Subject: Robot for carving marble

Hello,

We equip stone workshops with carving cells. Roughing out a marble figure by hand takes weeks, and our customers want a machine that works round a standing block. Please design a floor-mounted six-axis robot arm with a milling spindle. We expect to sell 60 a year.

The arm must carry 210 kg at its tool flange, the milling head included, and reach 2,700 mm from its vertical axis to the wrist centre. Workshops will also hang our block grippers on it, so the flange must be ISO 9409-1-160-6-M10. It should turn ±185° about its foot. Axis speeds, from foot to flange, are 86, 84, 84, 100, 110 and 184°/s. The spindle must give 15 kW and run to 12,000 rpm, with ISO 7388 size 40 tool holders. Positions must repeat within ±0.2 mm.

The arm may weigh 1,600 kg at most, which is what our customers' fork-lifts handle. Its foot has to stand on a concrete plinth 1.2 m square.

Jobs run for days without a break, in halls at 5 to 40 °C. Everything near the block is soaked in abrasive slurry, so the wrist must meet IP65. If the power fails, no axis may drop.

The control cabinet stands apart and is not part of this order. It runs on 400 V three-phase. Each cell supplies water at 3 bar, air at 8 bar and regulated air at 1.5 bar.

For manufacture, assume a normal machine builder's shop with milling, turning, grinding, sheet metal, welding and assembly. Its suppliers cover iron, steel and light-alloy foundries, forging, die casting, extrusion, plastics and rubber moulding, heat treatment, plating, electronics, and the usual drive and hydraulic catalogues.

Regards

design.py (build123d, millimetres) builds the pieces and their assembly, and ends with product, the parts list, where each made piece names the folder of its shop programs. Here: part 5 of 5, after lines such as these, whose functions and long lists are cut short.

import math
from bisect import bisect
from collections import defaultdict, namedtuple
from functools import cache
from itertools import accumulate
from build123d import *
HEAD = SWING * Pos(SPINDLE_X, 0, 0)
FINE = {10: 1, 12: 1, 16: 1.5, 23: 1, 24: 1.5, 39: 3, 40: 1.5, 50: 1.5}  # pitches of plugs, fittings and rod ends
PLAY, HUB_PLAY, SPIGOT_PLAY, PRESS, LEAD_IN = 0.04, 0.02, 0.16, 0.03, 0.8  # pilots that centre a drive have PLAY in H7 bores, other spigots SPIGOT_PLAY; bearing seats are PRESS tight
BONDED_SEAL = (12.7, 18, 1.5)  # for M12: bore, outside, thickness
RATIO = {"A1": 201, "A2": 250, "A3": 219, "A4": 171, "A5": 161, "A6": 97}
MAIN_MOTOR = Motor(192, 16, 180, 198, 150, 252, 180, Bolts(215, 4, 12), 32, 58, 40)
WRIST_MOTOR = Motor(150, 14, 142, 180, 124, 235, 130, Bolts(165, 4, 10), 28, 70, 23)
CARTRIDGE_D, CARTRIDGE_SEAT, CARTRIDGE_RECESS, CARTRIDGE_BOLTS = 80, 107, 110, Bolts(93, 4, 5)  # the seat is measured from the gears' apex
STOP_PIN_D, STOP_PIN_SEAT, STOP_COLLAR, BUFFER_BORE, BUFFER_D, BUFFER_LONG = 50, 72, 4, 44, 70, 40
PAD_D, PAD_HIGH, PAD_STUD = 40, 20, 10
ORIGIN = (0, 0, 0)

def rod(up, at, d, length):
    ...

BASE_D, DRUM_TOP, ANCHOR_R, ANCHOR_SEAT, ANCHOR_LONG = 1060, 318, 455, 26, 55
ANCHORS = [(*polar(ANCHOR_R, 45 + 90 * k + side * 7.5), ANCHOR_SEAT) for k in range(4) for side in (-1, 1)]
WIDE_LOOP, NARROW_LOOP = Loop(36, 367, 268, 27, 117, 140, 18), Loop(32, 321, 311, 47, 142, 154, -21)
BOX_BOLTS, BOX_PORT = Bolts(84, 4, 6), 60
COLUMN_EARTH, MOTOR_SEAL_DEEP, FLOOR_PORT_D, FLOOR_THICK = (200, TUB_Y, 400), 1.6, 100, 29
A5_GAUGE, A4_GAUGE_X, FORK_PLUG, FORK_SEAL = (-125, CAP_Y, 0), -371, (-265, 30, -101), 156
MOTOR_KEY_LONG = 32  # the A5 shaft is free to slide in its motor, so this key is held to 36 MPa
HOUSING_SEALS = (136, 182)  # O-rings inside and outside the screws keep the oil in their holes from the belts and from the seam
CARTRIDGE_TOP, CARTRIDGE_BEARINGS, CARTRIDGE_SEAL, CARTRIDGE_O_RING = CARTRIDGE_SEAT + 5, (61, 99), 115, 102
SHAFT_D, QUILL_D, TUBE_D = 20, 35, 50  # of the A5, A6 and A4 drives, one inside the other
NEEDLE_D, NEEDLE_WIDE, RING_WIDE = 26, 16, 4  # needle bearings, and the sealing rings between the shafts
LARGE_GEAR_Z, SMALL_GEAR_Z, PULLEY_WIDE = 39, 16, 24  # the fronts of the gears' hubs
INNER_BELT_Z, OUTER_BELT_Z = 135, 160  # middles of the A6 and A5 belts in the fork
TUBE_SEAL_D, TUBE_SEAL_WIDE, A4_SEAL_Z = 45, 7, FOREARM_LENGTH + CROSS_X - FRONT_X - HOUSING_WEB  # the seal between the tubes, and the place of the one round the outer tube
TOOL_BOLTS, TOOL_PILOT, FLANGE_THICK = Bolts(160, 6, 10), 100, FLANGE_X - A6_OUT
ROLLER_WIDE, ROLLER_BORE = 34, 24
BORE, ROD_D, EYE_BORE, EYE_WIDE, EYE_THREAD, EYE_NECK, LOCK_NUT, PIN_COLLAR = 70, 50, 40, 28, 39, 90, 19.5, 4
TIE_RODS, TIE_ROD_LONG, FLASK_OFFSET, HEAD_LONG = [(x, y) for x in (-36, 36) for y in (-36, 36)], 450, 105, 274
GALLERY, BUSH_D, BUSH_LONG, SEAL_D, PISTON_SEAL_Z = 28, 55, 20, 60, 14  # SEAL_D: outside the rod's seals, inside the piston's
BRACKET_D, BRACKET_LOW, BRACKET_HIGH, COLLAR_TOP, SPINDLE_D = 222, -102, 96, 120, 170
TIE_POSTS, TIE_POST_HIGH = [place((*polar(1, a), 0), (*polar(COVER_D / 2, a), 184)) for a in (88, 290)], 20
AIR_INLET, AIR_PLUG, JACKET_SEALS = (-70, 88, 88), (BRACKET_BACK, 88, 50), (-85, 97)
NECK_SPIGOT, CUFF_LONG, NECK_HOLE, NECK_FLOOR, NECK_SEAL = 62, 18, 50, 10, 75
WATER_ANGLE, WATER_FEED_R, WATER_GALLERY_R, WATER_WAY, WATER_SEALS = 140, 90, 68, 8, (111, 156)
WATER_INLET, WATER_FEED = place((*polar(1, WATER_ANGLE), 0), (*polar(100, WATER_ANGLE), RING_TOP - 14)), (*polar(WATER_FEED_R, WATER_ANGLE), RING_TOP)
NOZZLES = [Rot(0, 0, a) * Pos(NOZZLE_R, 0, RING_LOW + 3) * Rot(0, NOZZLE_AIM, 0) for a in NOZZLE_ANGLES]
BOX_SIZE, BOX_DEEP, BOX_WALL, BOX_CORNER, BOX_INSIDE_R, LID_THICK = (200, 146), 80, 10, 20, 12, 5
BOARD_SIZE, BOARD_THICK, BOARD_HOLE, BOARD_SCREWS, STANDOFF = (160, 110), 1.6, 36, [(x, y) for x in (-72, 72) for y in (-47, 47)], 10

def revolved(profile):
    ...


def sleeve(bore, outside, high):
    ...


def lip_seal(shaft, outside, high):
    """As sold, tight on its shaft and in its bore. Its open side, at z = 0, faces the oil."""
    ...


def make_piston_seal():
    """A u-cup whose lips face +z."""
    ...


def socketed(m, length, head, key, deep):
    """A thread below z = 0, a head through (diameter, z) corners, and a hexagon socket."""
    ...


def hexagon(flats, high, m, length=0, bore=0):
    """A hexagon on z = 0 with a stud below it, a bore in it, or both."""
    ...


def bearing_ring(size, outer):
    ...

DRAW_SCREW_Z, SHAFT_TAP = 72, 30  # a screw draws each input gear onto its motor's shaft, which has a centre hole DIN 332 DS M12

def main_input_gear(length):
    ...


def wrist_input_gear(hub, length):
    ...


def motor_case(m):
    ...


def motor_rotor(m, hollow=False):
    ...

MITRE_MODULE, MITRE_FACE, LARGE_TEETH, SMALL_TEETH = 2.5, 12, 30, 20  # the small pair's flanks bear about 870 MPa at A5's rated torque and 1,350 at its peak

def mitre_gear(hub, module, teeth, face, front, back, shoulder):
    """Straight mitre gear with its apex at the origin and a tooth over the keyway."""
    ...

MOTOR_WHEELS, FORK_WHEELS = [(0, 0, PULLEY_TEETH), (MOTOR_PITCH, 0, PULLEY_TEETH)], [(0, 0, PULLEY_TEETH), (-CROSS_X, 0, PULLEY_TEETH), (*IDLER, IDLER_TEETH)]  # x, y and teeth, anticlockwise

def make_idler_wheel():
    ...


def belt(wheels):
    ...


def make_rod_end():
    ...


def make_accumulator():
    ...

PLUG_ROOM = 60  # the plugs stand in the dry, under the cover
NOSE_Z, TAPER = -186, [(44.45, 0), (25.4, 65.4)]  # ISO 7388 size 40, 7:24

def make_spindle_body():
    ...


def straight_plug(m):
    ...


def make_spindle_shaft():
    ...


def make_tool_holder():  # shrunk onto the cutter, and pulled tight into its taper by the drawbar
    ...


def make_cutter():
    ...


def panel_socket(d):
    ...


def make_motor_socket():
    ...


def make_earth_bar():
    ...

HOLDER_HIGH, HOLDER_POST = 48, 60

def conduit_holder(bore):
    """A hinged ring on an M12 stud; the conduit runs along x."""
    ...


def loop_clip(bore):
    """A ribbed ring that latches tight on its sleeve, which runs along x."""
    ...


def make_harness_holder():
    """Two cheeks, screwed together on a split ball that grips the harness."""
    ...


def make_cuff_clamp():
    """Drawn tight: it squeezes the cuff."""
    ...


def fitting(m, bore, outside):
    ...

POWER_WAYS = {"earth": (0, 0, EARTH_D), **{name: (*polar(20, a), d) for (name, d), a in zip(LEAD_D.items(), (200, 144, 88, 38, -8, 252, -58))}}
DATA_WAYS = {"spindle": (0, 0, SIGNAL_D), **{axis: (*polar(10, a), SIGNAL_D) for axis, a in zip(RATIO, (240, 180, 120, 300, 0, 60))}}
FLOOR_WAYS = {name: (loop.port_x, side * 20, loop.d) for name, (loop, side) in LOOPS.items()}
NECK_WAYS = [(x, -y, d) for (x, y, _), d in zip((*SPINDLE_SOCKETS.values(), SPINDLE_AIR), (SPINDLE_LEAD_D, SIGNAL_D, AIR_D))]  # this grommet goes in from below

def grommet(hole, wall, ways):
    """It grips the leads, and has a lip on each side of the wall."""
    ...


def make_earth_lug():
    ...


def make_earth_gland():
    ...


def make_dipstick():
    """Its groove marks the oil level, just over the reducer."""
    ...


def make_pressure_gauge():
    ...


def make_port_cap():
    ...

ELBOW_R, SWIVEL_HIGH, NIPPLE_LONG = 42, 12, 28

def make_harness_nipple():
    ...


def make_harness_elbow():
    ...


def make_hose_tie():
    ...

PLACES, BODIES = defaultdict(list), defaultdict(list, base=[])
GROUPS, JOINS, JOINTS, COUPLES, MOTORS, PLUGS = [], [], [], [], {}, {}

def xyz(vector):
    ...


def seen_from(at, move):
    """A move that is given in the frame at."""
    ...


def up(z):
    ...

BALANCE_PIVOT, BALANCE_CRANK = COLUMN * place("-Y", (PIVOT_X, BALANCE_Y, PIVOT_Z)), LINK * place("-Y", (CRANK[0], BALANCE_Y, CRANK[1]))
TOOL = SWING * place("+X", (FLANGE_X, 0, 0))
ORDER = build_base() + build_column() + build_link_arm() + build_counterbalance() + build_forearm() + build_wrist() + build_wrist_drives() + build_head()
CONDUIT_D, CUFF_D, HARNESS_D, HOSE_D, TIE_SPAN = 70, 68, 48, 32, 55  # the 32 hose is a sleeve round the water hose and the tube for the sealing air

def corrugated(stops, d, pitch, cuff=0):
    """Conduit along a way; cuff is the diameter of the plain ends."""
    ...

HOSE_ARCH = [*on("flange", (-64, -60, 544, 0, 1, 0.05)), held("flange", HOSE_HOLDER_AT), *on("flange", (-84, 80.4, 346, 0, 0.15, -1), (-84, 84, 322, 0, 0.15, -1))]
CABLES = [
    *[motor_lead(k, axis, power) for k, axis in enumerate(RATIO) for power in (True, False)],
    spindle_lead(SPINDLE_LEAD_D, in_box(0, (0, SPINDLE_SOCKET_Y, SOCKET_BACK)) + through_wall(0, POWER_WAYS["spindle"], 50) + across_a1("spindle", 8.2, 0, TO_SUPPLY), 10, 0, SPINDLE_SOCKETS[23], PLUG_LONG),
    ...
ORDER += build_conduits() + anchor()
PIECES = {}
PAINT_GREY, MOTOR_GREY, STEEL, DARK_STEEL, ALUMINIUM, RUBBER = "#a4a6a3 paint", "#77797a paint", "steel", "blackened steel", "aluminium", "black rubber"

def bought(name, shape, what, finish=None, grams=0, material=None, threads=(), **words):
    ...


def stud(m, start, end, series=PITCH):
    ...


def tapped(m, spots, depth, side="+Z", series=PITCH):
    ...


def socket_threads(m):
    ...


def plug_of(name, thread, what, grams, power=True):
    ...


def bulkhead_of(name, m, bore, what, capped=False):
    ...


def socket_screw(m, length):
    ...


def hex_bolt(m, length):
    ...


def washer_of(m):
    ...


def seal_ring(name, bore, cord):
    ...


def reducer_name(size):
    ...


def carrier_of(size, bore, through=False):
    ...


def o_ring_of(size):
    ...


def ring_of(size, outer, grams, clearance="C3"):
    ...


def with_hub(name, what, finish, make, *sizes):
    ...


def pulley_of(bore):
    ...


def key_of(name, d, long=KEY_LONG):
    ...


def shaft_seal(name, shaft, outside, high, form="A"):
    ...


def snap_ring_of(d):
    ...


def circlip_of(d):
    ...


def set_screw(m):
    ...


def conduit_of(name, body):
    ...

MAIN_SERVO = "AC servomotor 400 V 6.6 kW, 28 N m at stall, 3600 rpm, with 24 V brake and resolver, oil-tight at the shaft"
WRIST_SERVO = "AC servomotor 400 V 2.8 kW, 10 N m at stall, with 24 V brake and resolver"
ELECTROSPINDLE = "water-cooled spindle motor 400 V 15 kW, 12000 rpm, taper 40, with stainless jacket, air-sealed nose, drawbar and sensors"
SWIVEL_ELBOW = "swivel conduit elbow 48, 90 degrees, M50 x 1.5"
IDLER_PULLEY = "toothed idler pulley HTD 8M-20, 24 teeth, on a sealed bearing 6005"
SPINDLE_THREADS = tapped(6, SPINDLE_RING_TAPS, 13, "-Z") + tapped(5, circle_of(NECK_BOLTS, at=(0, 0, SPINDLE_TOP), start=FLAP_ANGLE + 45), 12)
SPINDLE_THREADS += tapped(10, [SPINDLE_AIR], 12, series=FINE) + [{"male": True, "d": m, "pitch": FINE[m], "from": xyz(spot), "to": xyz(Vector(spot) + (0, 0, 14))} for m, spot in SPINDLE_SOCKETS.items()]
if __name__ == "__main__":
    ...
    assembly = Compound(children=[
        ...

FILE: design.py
        *carrier_of(80, [(0, 6), (51.2, 6)]),  # Reducer 80 carrier
        *o_ring_of(700),  # Reducer 700 O-ring
        *o_ring_of(500),  # Reducer 500 O-ring
        *o_ring_of(160),  # Reducer 160 O-ring
        *o_ring_of(125),  # Reducer 125 O-ring
        *o_ring_of(80),  # Reducer 80 O-ring
        *bought("A1 input gear", main_input_gear(145), reducer_name(700), STEEL, material=STEEL),  # A1 input gear
        *bought("A2 input gear", main_input_gear(127), reducer_name(700), STEEL, material=STEEL),  # A2 input gear
        *bought("A3 input gear", main_input_gear(245), reducer_name(500), STEEL, material=STEEL),  # A3 input gear
        *with_hub("A4 input gear", reducer_name(160), STEEL, wrist_input_gear, 38),  # A4 input gear
        *with_hub("A5 input gear", reducer_name(125), STEEL, wrist_input_gear, 42),  # A5 input gear
        *with_hub("A6 input gear", reducer_name(80), STEEL, wrist_input_gear, PULLEY_WIDE),  # A6 input gear
        *bought("Main motor", motor_case(MAIN_MOTOR), MAIN_SERVO, MOTOR_GREY, 18000, ALUMINIUM, socket_threads(MAIN_MOTOR)),  # Main motor
        *bought("Main motor rotor", motor_rotor(MAIN_MOTOR), MAIN_SERVO, STEEL, 8000, STEEL, tapped(12, [(0, 0, MAIN_MOTOR.shaft_long)], SHAFT_TAP)),  # Main motor rotor
        *bought("Wrist motor", motor_case(WRIST_MOTOR), WRIST_SERVO, MOTOR_GREY, 8000, ALUMINIUM, socket_threads(WRIST_MOTOR)),  # Wrist motor
        *bought("Wrist motor rotor", motor_rotor(WRIST_MOTOR), WRIST_SERVO, STEEL, 4000, STEEL),  # Wrist motor rotor
        *bought("Hollow motor", motor_case(WRIST_MOTOR), "hollow-shaft " + WRIST_SERVO, MOTOR_GREY, 8000, ALUMINIUM, socket_threads(WRIST_MOTOR)),  # Hollow motor
        *bought("Hollow motor rotor", motor_rotor(WRIST_MOTOR, True), "hollow-shaft " + WRIST_SERVO, STEEL, 3700, STEEL),  # Hollow motor rotor
        *plug_of("Main motor plug", 40, "power plug, 6 poles, 630 V 70 A", 480),  # Main motor plug
        *plug_of("Motor plug", 23, "power plug, 6 poles, 630 V 28 A", 140),  # Motor plug
        *plug_of("Resolver plug", 23, "signal plug, 12 poles, 160 V 7 A", 120, power=False),  # Resolver plug
        *bought("Spindle plug", straight_plug(23), "straight M23 power plug, 4 poles, 630 V 35 A, keyed", "nickel", 90, "zinc", tapped(23, [(0, 0, 14)], 11, series=FINE)),  # Spindle plug
        *bought("Sensor plug", straight_plug(12), "straight M12 plug, 8 poles, keyed", "nickel", 25, "zinc", tapped(12, [(0, 0, 14)], 11, series=FINE)),  # Sensor plug
        *bought("Motor socket", make_motor_socket(), "modular heavy-duty socket 24 B, 9 poles 1000 V 70 A, 12 poles 830 V 16 A, 12 poles 250 V 10 A, and earth", MOTOR_GREY, 620, ALUMINIUM),  # Motor socket
        *bought("Spindle socket", panel_socket(56), "flanged power socket, 3 poles and earth, 630 V 50 A", "nickel", 260, ALUMINIUM),  # Spindle socket
        *bought("Earth bar", make_earth_bar(), "earth terminal bar, 9 ways, 16 mm2", "brass", material="brass"),  # Earth bar
        *bought("Data socket", panel_socket(40), "flanged data cable socket, 17 poles", "nickel", 160, ALUMINIUM),  # Data socket
        *bought("Standoff", hexagon(5.5, STANDOFF, 3, 6, 6), "male-female hexagon standoff M3 x 10 + 6", "brass", 2, "brass", stud(3, 0, -6) + tapped(3, [(0, 0, STANDOFF)], 6)),  # Standoff
        *ring_of("6007", True, 90),  # Bearing 6007 outer ring
        *ring_of("6007", False, 65),  # Bearing 6007 inner ring
        *ring_of("6907", True, 42),  # Bearing 6907 outer ring
        *ring_of("6907", False, 32),  # Bearing 6907 inner ring
        *ring_of("6910", True, 75),  # Bearing 6910 outer ring
        *ring_of("6910", False, 55),  # Bearing 6910 inner ring
        *ring_of("6816", True, 85, "CN"),  # Bearing 6816 outer ring
        *ring_of("6816", False, 65, "CN"),  # Bearing 6816 inner ring
        *bought("Needle bearing", sleeve(SHAFT_D + 0.06, NEEDLE_D + 1.5 * PRESS, NEEDLE_WIDE), "sealed, greased drawn cup needle bearing HK2016-2RS, 20 x 26 x 16", STEEL, 18, STEEL),  # Needle bearing
        *bought("Thrust washer", sleeve(SHAFT_D + 0.1, 33, 0.95), "PTFE-faced thrust washer 20 x 33 x 1", "bronze", 4, "bronze"),  # Thrust washer
        *circlip_of(SHAFT_D),  # Circlip 20
        *circlip_of(QUILL_D),  # Circlip 35
        *circlip_of(TUBE_D),  # Circlip 50
        *snap_ring_of(62),  # Circlip 62
        *snap_ring_of(72),  # Circlip 72
        *with_hub("Large mitre gear", "case-hardened mitre gear, module 2.5, 30 teeth", STEEL, mitre_gear, MITRE_MODULE, LARGE_TEETH, MITRE_FACE, LARGE_GEAR_Z, CARTRIDGE_BEARINGS[0], 43),  # Large mitre gear
        *with_hub("Small mitre gear", "case-hardened mitre gear, module 2.5, 20 teeth", STEEL, mitre_gear, MITRE_MODULE, SMALL_TEETH, MITRE_FACE, SMALL_GEAR_Z, LARGE_GEAR_Z - 1, 33),  # Small mitre gear
        *pulley_of(SHAFT_D),  # Pulley 32 bore 20
        *pulley_of(WRIST_MOTOR.shaft),  # Pulley 32 bore 28
        *pulley_of(QUILL_D),  # Pulley 32 bore 35
        *pulley_of(TUBE_D),  # Pulley 32 bore 50
        *bought("Idler wheel", make_idler_wheel(), IDLER_PULLEY, DARK_STEEL, material=STEEL),  # Idler wheel
        *bought("Idler hub", bearing_ring("6005", False), IDLER_PULLEY, STEEL, material=STEEL),  # Idler hub
        *bought("Idler spacer", sleeve(8.4, 18, OUTER_BELT_Z - INNER_BELT_Z), "steel spacer sleeve 8.4 x 18 x 25", "zinc steel", material=STEEL),  # Idler spacer
        *bought("Fork belt", belt(FORK_WHEELS), "timing belt HTD 744-8M-20", RUBBER, 85, "rubber"),  # Fork belt
        *bought("Motor belt", belt(MOTOR_WHEELS), "timing belt HTD 584-8M-20", RUBBER, 70, "rubber"),  # Motor belt
        *key_of("Key", SHAFT_D),  # Key
        *key_of("Tube key", QUILL_D),  # Tube key
        *key_of("Motor key", SHAFT_D, MOTOR_KEY_LONG),  # Motor key
        *shaft_seal("Shaft seal", QUILL_D, 52, 7),  # Shaft seal 35
        *shaft_seal("Shaft seal", TUBE_D, 72, 8),  # Shaft seal 50
        *shaft_seal("Shaft seal", CARTRIDGE_D, 100, 10),  # Shaft seal 80
        *shaft_seal("Sealing ring", SHAFT_D, NEEDLE_D, RING_WIDE, "G"),  # Sealing ring 20
        *shaft_seal("Sealing ring", QUILL_D, TUBE_SEAL_D, TUBE_SEAL_WIDE),  # Sealing ring 35
        *bought("Rod seal", lip_seal(ROD_D, SEAL_D, 7), "hydraulic rod seal 50 x 60 x 7, polyurethane u-cup, 400 bar", RUBBER, 6, "TPU"),  # Rod seal
        *bought("Piston seal", make_piston_seal(), "hydraulic piston seal 70 x 60 x 7, polyurethane u-cup, 400 bar", RUBBER, 7, "TPU"),  # Piston seal
        *bought("Wiper", lip_seal(ROD_D, SEAL_D, 7), "press-in rod wiper 50 x 60 x 7, rubber over a steel ring", RUBBER, 15, "rubber NBR"),  # Wiper
        *bought("Bonded seal", sleeve(*BONDED_SEAL), "bonded seal M12, 12.7 x 18 x 1.5, nitrile, 400 bar", "zinc steel", 1.1, STEEL),  # Bonded seal
        *bought("Rod bush", sleeve(ROD_D + 0.08, BUSH_D + 1.5 * PRESS, BUSH_LONG), "PTFE-lined wrapped bush ISO 3547, 50 x 55 x 20", "bronze", 62, "bronze"),  # Rod bush
        *bought("Breather", hexagon(14, 12, 10, 8), "sintered bronze breather filter M10 x 1", "bronze", 12, "bronze", stud(10, 0, -8, FINE)),  # Breather
        *seal_ring("Cartridge O-ring", 76, 2.5),  # Cartridge O-ring
        *seal_ring("Fork O-ring", FORK_SEAL, 2.5),  # Fork O-ring
        *seal_ring("Inner housing O-ring", HOUSING_SEALS[0], 2.5),  # Inner housing O-ring
        *seal_ring("Outer housing O-ring", HOUSING_SEALS[1], 2.5),  # Outer housing O-ring
        *seal_ring("Motor O-ring", MAIN_MOTOR.pilot, 2),  # Motor O-ring
        *seal_ring("Jacket O-ring", SPINDLE_D - 5, 3),  # Jacket O-ring
        *seal_ring("Rod O-ring", 28, 2.5),  # Rod O-ring
        *seal_ring("Barrel O-ring", 75, 2.5),  # Barrel O-ring
        *seal_ring("Inner water O-ring", WATER_SEALS[0], 2.5),  # Inner water O-ring
        *seal_ring("Outer water O-ring", WATER_SEALS[1], 2.5),  # Outer water O-ring
        *seal_ring("Feed O-ring", WATER_WAY + 1, 2),  # Feed O-ring
        *seal_ring("Neck O-ring", NECK_SEAL, 2.5),  # Neck O-ring
        *bought("Rod end", make_rod_end(), "spherical rod end ISO 12240-4 E 40, male, maintenance-free, sealed, 140 kN static", "zinc steel", 1850, STEEL, stud(EYE_THREAD, 64, 150, FINE)),  # Rod end
        *bought("Lock nut", hexagon(60, LOCK_NUT, EYE_THREAD, bore=LOCK_NUT), "thin hexagon nut ISO 8675 M39 x 3", "zinc steel", material=STEEL, threads=tapped(EYE_THREAD, [(0, 0, LOCK_NUT)], LOCK_NUT, series=FINE)),  # Lock nut
        *bought("Keeper washer", sleeve(13, 37, 3), "large washer ISO7093 M12, 37 x 3", "zinc steel", material=STEEL),  # Keeper washer
        *bought("Pin washer", sleeve(13.5, 44, 4), "extra large washer ISO7094 M12, 44 x 4", "zinc steel", material=STEEL),  # Pin washer
        *bought("Filling valve", hexagon(22, 30, 16, 10), "hydraulic test coupling M16 x 1.5 with check valve, cap and face seal, 400 bar", "zinc steel", 75, STEEL, stud(16, 0, -10, FINE)),  # Filling valve
        *bought("Accumulator", make_accumulator(), "bladder accumulator 2.5 l, 330 bar, with gas valve, burst disc and face seal", PAINT_GREY, 9500, STEEL, stud(24, 0, -17, FINE)),  # Accumulator
        *bought("Pressure gauge", make_pressure_gauge(), "back-entry pressure gauge 50, 0 to 400 bar, M16 x 1.5 with face seal", "stainless steel", 150, STEEL, stud(16, 0, -10, FINE)),  # Pressure gauge
        *bought("Screw plug", socketed(16, 12, [(21, 0), (21, 3)], 8, 7.5), "screw plug DIN 908 M16 x 1.5 with face seal", "zinc steel", 22, STEEL, stud(16, 0, -12, FINE)),  # Screw plug
        *bought("Taper plug", socketed(10, 8, [], 5, 4), "taper screw plug DIN 906 M10 x 1", "stainless steel", 4, "stainless steel", stud(10, 0, -8, FINE)),  # Taper plug
        *bought("Drain plug", hexagon(19, 12, 16, 12), "magnetic drain plug M16 x 1.5, taper thread, hexagon head", "zinc steel", 40, STEEL, stud(16, 0, -12, FINE)),  # Drain plug
        *bought("Dipstick", make_dipstick(), "oil dipstick plug M16 x 1.5 with face seal", "zinc steel", material=STEEL, threads=stud(16, 0, -12, FINE)),  # Dipstick
        *bought("Drain union", fitting(16, 8, 21), "hose union M16 x 1.5 with face seal, for 14 mm oil hose", "nickel", material="brass", threads=stud(16, 0, -8, FINE)),  # Drain union
        *bulkhead_of("Drain valve", 24, 8, "oil drain valve", capped=True),  # Drain valve
        *bought("Buffer", sleeve(BUFFER_BORE, BUFFER_D, BUFFER_LONG), "polyurethane buffer sleeve 44 x 70 x 40", "black plastic", 115, "polyurethane"),  # Buffer
        *bought("Stop pad", revolved([(0, -PAD_STUD), (8, -PAD_STUD), (8, 0), (PAD_D, 0), (PAD_D, PAD_HIGH), (0, PAD_HIGH)]), "polyurethane stop buffer 40 x 20 with steel stud M8", "black plastic", 55, "polyurethane", stud(8, 0, -PAD_STUD)),  # Stop pad
        *bought("Port cap", make_port_cap(), "sealing cap 62 x 10, ribbed rubber over a steel cup, with air nipple", "#77797a rubber", 45, "rubber NBR"),  # Port cap
        *bought("Spindle", make_spindle_body(), ELECTROSPINDLE, PAINT_GREY, 38000, STEEL, SPINDLE_THREADS),  # Spindle
        *bought("Spindle shaft", make_spindle_shaft(), ELECTROSPINDLE, STEEL, 15000, STEEL),  # Spindle shaft
        *bought("Tool holder", make_tool_holder(), "shrink-fit tool holder ISO 7388 size 40, bore 12, with pull stud", STEEL, material=STEEL),  # Tool holder
        *bought("Cutter", make_cutter(), "tapered diamond carving cutter, shank 12", STEEL, material=STEEL),  # Cutter
        *bought("Water fitting", fitting(12, WATER_WAY, 20), "hose union M12 x 1 for 16 mm hose", "nickel", 35, "brass", stud(12, 0, -8, FINE)),  # Water fitting
        *bought("Push-in fitting", fitting(10, 6, 14), "push-in fitting M10 x 1 for 8 mm tube", "nickel", 15, "brass", stud(10, 0, -8, FINE)),  # Push-in fitting
        *conduit_of("Column conduit", "column"),  # Column conduit
        *conduit_of("Link conduit", "link arm"),  # Link conduit
        *conduit_of("Forearm conduit", "forearm"),  # Forearm conduit
        *conduit_of("Spindle conduit", "flange"),  # Spindle conduit
        *bought("Hose guard", corrugated(HOSE_ARCH, HOSE_D + 8, 6), "corrugated polyurethane conduit 40", "#737574 rubber", material="TPU"),  # Hose guard
        *bought("Hose tie", make_hose_tie(), "double-loop cable tie, 10 wide", "#b4b6b3 plastic", material="PA6"),  # Hose tie
        *bought("Tie post", hexagon(10, TIE_POST_HIGH, 5, bore=TIE_POST_HIGH), "female hexagon standoff M5 x 20", "stainless steel", material="stainless steel", threads=tapped(5, [(0, 0, TIE_POST_HIGH)], TIE_POST_HIGH)),  # Tie post
        *bought("Cover post", hexagon(8, PLUG_ROOM, 5, 8, 12), "male-female hexagon standoff M5 x 60", "stainless steel", material="stainless steel", threads=stud(5, 0, -8) + tapped(5, [(0, 0, PLUG_ROOM)], 12)),  # Cover post
        *bought("Cuff clamp", make_cuff_clamp(), "worm-drive hose clamp DIN 3017, 60 to 80, band 9 x 0.8", "stainless steel", 32, "stainless steel"),  # Cuff clamp
        *bought("Conduit holder", conduit_holder(CONDUIT_D), "hinged conduit clip 70 with steel stud M12", "#555657 plastic", 190, "PA6", stud(12, 0, -16)),  # Conduit holder
        *bought("Holder post", hexagon(22, HOLDER_POST, 12, 16, 20), "male-female hexagon standoff M12 x 60", "zinc steel", material=STEEL, threads=stud(12, 0, -16) + tapped(12, [(0, 0, HOLDER_POST)], 20)),  # Holder post
        *bought("Harness holder", make_harness_holder(), "split conduit clamp 48 with steel stud M12", "#8c8e8c plastic", 340, "PA6", stud(12, 0, -16)),  # Harness holder
        *bought("Loop clip 36", loop_clip(WIDE_LOOP.d), "hinged conduit clip 36, ribbed, with steel stud M12", "#8c8e8c plastic", 55, "PA6", stud(12, 0, -16)),  # Loop clip 36
        *bought("Loop clip 32", loop_clip(NARROW_LOOP.d), "hinged conduit clip 32, ribbed, with steel stud M12", "#8c8e8c plastic", 50, "PA6", stud(12, 0, -16)),  # Loop clip 32
        *bought("Hose holder", conduit_holder(HOSE_D + 8), "hinged conduit clip 40 with steel stud M12", "#8c8e8c plastic", 60, "PA6", stud(12, 0, -16)),  # Hose holder
        *bought("Harness elbow", make_harness_elbow(), SWIVEL_ELBOW, "#414243 plastic", material="PA6"),  # Harness elbow
        *bought("Harness nipple", make_harness_nipple(), SWIVEL_ELBOW, "nickel", material="brass", threads=stud(50, 0, -NIPPLE_LONG, FINE)),  # Harness nipple
        *bought("Harness nut", hexagon(60, 6, 50, bore=6), "gland lock nut M50 x 1.5", "nickel", material="brass", threads=tapped(50, [(0, 0, 6)], 6, series=FINE)),  # Harness nut
        *bought("Motor grommet", grommet(BOX_PORT, BOX_WALL, POWER_WAYS.values()), "split cable grommet, eight ways of 7 to 15, for a 60 hole", RUBBER, material="rubber NBR"),  # Motor grommet
        *bought("Data grommet", grommet(BOX_PORT, BOX_WALL, DATA_WAYS.values()), "split cable grommet, seven ways of 8, for a 60 hole", RUBBER, material="rubber NBR"),  # Data grommet
        *bought("Floor grommet", grommet(FLOOR_PORT_D, FLOOR_THICK, FLOOR_WAYS.values()), "split cable grommet, four ways, for a 100 hole", RUBBER, material="rubber NBR"),  # Floor grommet
        *bought("Neck grommet", grommet(NECK_HOLE, NECK_FLOOR, NECK_WAYS), "split cable grommet, three ways, 15 and 8, for a 50 hole, IP65", RUBBER, material="rubber NBR"),  # Neck grommet
        *bought("Earth lug", make_earth_lug(), "tubular cable lug for 16 mm2, hole 8.4", "tin", 4.5, "copper"),  # Earth lug
        *bought("Earth gland", make_earth_gland(), "GLAND M16", "nickel"),  # Earth gland
        *bulkhead_of("Hose coupling", 24, 10, "water coupling"),  # Hose coupling
        *bulkhead_of("Air coupling", 16, 5, "air coupling"),  # Air coupling
        *bought("Tie rod", rod("-Z", ORIGIN, 12, TIE_ROD_LONG), f"ROD M12x{TIE_ROD_LONG} class 8.8"),  # Tie rod
        *bought("Nut M12", hexagon(18, 10.8, 12, bore=10.8), "ISO4032 M12"),  # Nut M12
        *bought("Anchor bolt", revolved([(0, -ANCHOR_LONG), (24, -ANCHOR_LONG), (24, 0), (0, 0)]), f"ROD M24x{ANCHOR_LONG}"),  # Anchor bolt
        *bought("Nut M24", hexagon(36, 21.5, 24, bore=21.5), "ISO4032 M24"),  # Nut M24
        *bought("Guide sleeve", sleeve(16.5, ROLLER_BORE, ROLLER_WIDE), "steel spacer sleeve 16.5 x 24 x 34", "zinc steel", material=STEEL),  # Guide sleeve
        *washer_of(8),  # Washer M8
        *washer_of(10),  # Washer M10
        *washer_of(12),  # Washer M12
        *washer_of(16),  # Washer M16
        *bought("Dowel", revolved([(0, 0), (10, 0), (10, 20), (0, 20)]), "ISO2338 10x20"),  # Dowel
        *socket_screw(3, 6),  # Screw M3x6
        *socket_screw(3, 12),  # Screw M3x12
        *socket_screw(4, 10),  # Screw M4x10
        *socket_screw(4, 16),  # Screw M4x16
        *socket_screw(5, 12),  # Screw M5x12
        *socket_screw(5, 16),  # Screw M5x16
        *socket_screw(6, 12),  # Screw M6x12
        *socket_screw(6, 20),  # Screw M6x20
        *socket_screw(6, 35),  # Screw M6x35
        *socket_screw(8, 20),  # Screw M8x20
        *socket_screw(8, 30),  # Screw M8x30
        *socket_screw(8, 35),  # Screw M8x35
        *socket_screw(8, 55),  # Screw M8x55
        *socket_screw(10, 16),  # Screw M10x16
        *socket_screw(10, 30),  # Screw M10x30
        *socket_screw(10, 110),  # Screw M10x110
        *socket_screw(12, 20),  # Screw M12x20
        *socket_screw(12, 35),  # Screw M12x35
        *socket_screw(12, 40),  # Screw M12x40
        *socket_screw(12, 45),  # Screw M12x45
        *socket_screw(12, 50),  # Screw M12x50
        *socket_screw(12, 55),  # Screw M12x55
        *socket_screw(16, 60),  # Screw M16x60
        *socket_screw(16, 70),  # Screw M16x70
        *bought("Button screw M6x12", socketed(6, 12, [(10.5, 0), (10.5, 0.5), (9.5, 1.3), (4.8, 3.3)], 4, 2), "ISO7380 M6x12", "zinc steel"),  # Button screw M6x12
        *set_screw(4),  # Set screw M4
        *set_screw(5),  # Set screw M5
        *hex_bolt(12, 25),  # Bolt M12x25
        *hex_bolt(16, 60),  # Bolt M16x60
        *hex_bolt(20, 30),  # Bolt M20x30
        *hex_bolt(20, 60),  # Bolt M20x60
    ])

    # Stretched out with the rated load, A2 is asked for about 10.9 kN m; the counterbalance carries 7.4 of that, which leaves 3.5 to the drive.
    # The worst that it leaves, with the link arm leaning back, is 5.4; the motor gives 28 N m x 250 x 0.8 = 5.6, and turns at 3,500 rpm. A3 is asked for 4.3, and gets 28 x 219 x 0.8 = 4.9.
    DRIVES = {"A1": (4400, 9000, 86), "A2": (5600, 13000, 84), "A3": (4800, 11000, 84), "A4": (1400, 3000, 100), "A5": (1250, 3000, 110), "A6": (750, 1900, 184)}  # rated, peak, speed
    CARVING = [(-25, -32, -26, 0, 6, 0), (-10, -42, -30, 35, 28, -55), (12, -42, -30, -35, 28, 55), (30, -34, -24, 0, 10, -25), (12, -12, -30, 0, -18, 0), (0, 0, 0, 0, 0, 0)]
    product = {
        "name": "Six-axis stone-milling robot",
        "yearly": 60,
        "pieces": PIECES,
        "bodies": dict(BODIES),
        "joins": JOINS,
        "joints": JOINTS,  # the ranges are the bare arm's; with the hoses on, the controller keeps A4 and A6 within half a turn of this pose
        "loops": [{"between": ["balancer rod", "link arm"], "at": xyz(BALANCE_CRANK.position), "axis": seen_from(BALANCE_CRANK, (0, 0, 1))}],
        "couples": COUPLES,  # each wrist train is given with the other axes still: the A5 motor also turns with A4, and the A6 motor with both A4 and A5
        "followers": [{"joint": "trailing stop", "between": ["Stop ring-1", "Base-1"], "pushed": True}],
        "drives": [*({"joint": axis, "by": MOTORS[axis], "rated": rated, "peak": peak, "speed": speed, "brake": True, **{"A5": {"with": "A4"}, "A6": {"with": "A5"}}.get(axis, {})} for axis, (rated, peak, speed) in DRIVES.items()),
                   {"joint": "spindle", "by": ["Spindle-1", "Spindle shaft-1"], "rated": 32, "peak": 40, "speed": 72000}],
        "tools": [{"on": "Tool flange-1", "at": xyz(TOOL.position), "payload_kg": 210}],

        # The cabinet stands apart; its cables end at the base's three sockets.
        # Rails: a 600 V link from 400 V three-phase feeds six servo drives, 48 A peak for A1 to A3 and 16 A for A4 to A6; a 400 V inverter gives the spindle 32 A;
        # 24 V 6 A releases the brakes; 24 V 0.5 A feeds the resolver board, which makes its own 12 V, 5 V and 3.3 V, and the spindle's sensors.
        # Each motor: a power lead (three phases, earth, brake pair) from the motor socket, and an 8 mm lead (resolver, thermistor) from the resolver board.
        # A1 to A3 draw 21 A at stall: 70 A M40 plugs, and 4 mm2, which bears 34 A in free air and 24 with three leads in one sleeve. A4 to A6 draw 7 A: 28 A M23 plugs, and 1.5 mm2, which bears 12 there.
        # Spindle: a lead of 6 mm2 (44 A; it shares its sleeves with no other power lead) from its own socket, and an 8 mm lead (tool locked, tool ejected, standstill, thermal switch) from the data socket.
        # The motor socket has 9 poles of 70 A for A1 to A3, 9 of 16 A for A4 to A6 and 12 of 10 A for the brakes; the leads' earth cores meet on the bar behind it.
        # Earth: each motor and the spindle by a core of its lead; the base and the column each by a 16 mm2 wire from the bar, and the link arm by one from the column. Breakers and fuses are in the cabinet.
        # The cell's valves feed the base's three couplings: water at 3 bar, air at 8 bar to release the tool, and sealing air at 1.5 bar, which stays on.
        # The cabinet's two-channel stop circuit cuts the drives and the inverter, and drops the brakes.
        "cables": [{"d": c["d"], "finish": c["finish"], "through": [[s.body, xyz(s.point), xyz(s.way)] for s in c["way"]]} for c in CABLES],
        "order": GROUPS + ORDER,
        "show": [{"move": {**dict(zip(RATIO, pose)), "spindle": 1080 * k}, "seconds": 1.1} for k, pose in enumerate(CARVING, 1)],
        "stands": False,
        "mounted": ["Base-1", *(f"Anchor bolt-{k + 1}" for k in range(len(ANCHORS)))],  # the studs are resin anchors that run on into the concrete, against which their nuts draw
        "spec": {"grams": 1267000 + 75000,
                 "mates": [["Tool flange-1", f"PCD {TOOL_BOLTS.pcd}"]],
                 "loads": [{"in": "Barrel-1", "bar": 200}],
                 "flows": [{"of": "water", "bar": 3, "bore": 4, "in": xyz((HEAD * WATER_INLET * up(8)).position), "out": xyz((HEAD * NOZZLES[0] * up(-38)).position)},
                           {"of": "air", "bar": 1.5, "bore": 3, "in": xyz((HEAD * Pos(AIR_INLET) * up(8)).position), "out": xyz((HEAD * Pos(0, 36, NOSE_Z + 11)).position)}]},
    }
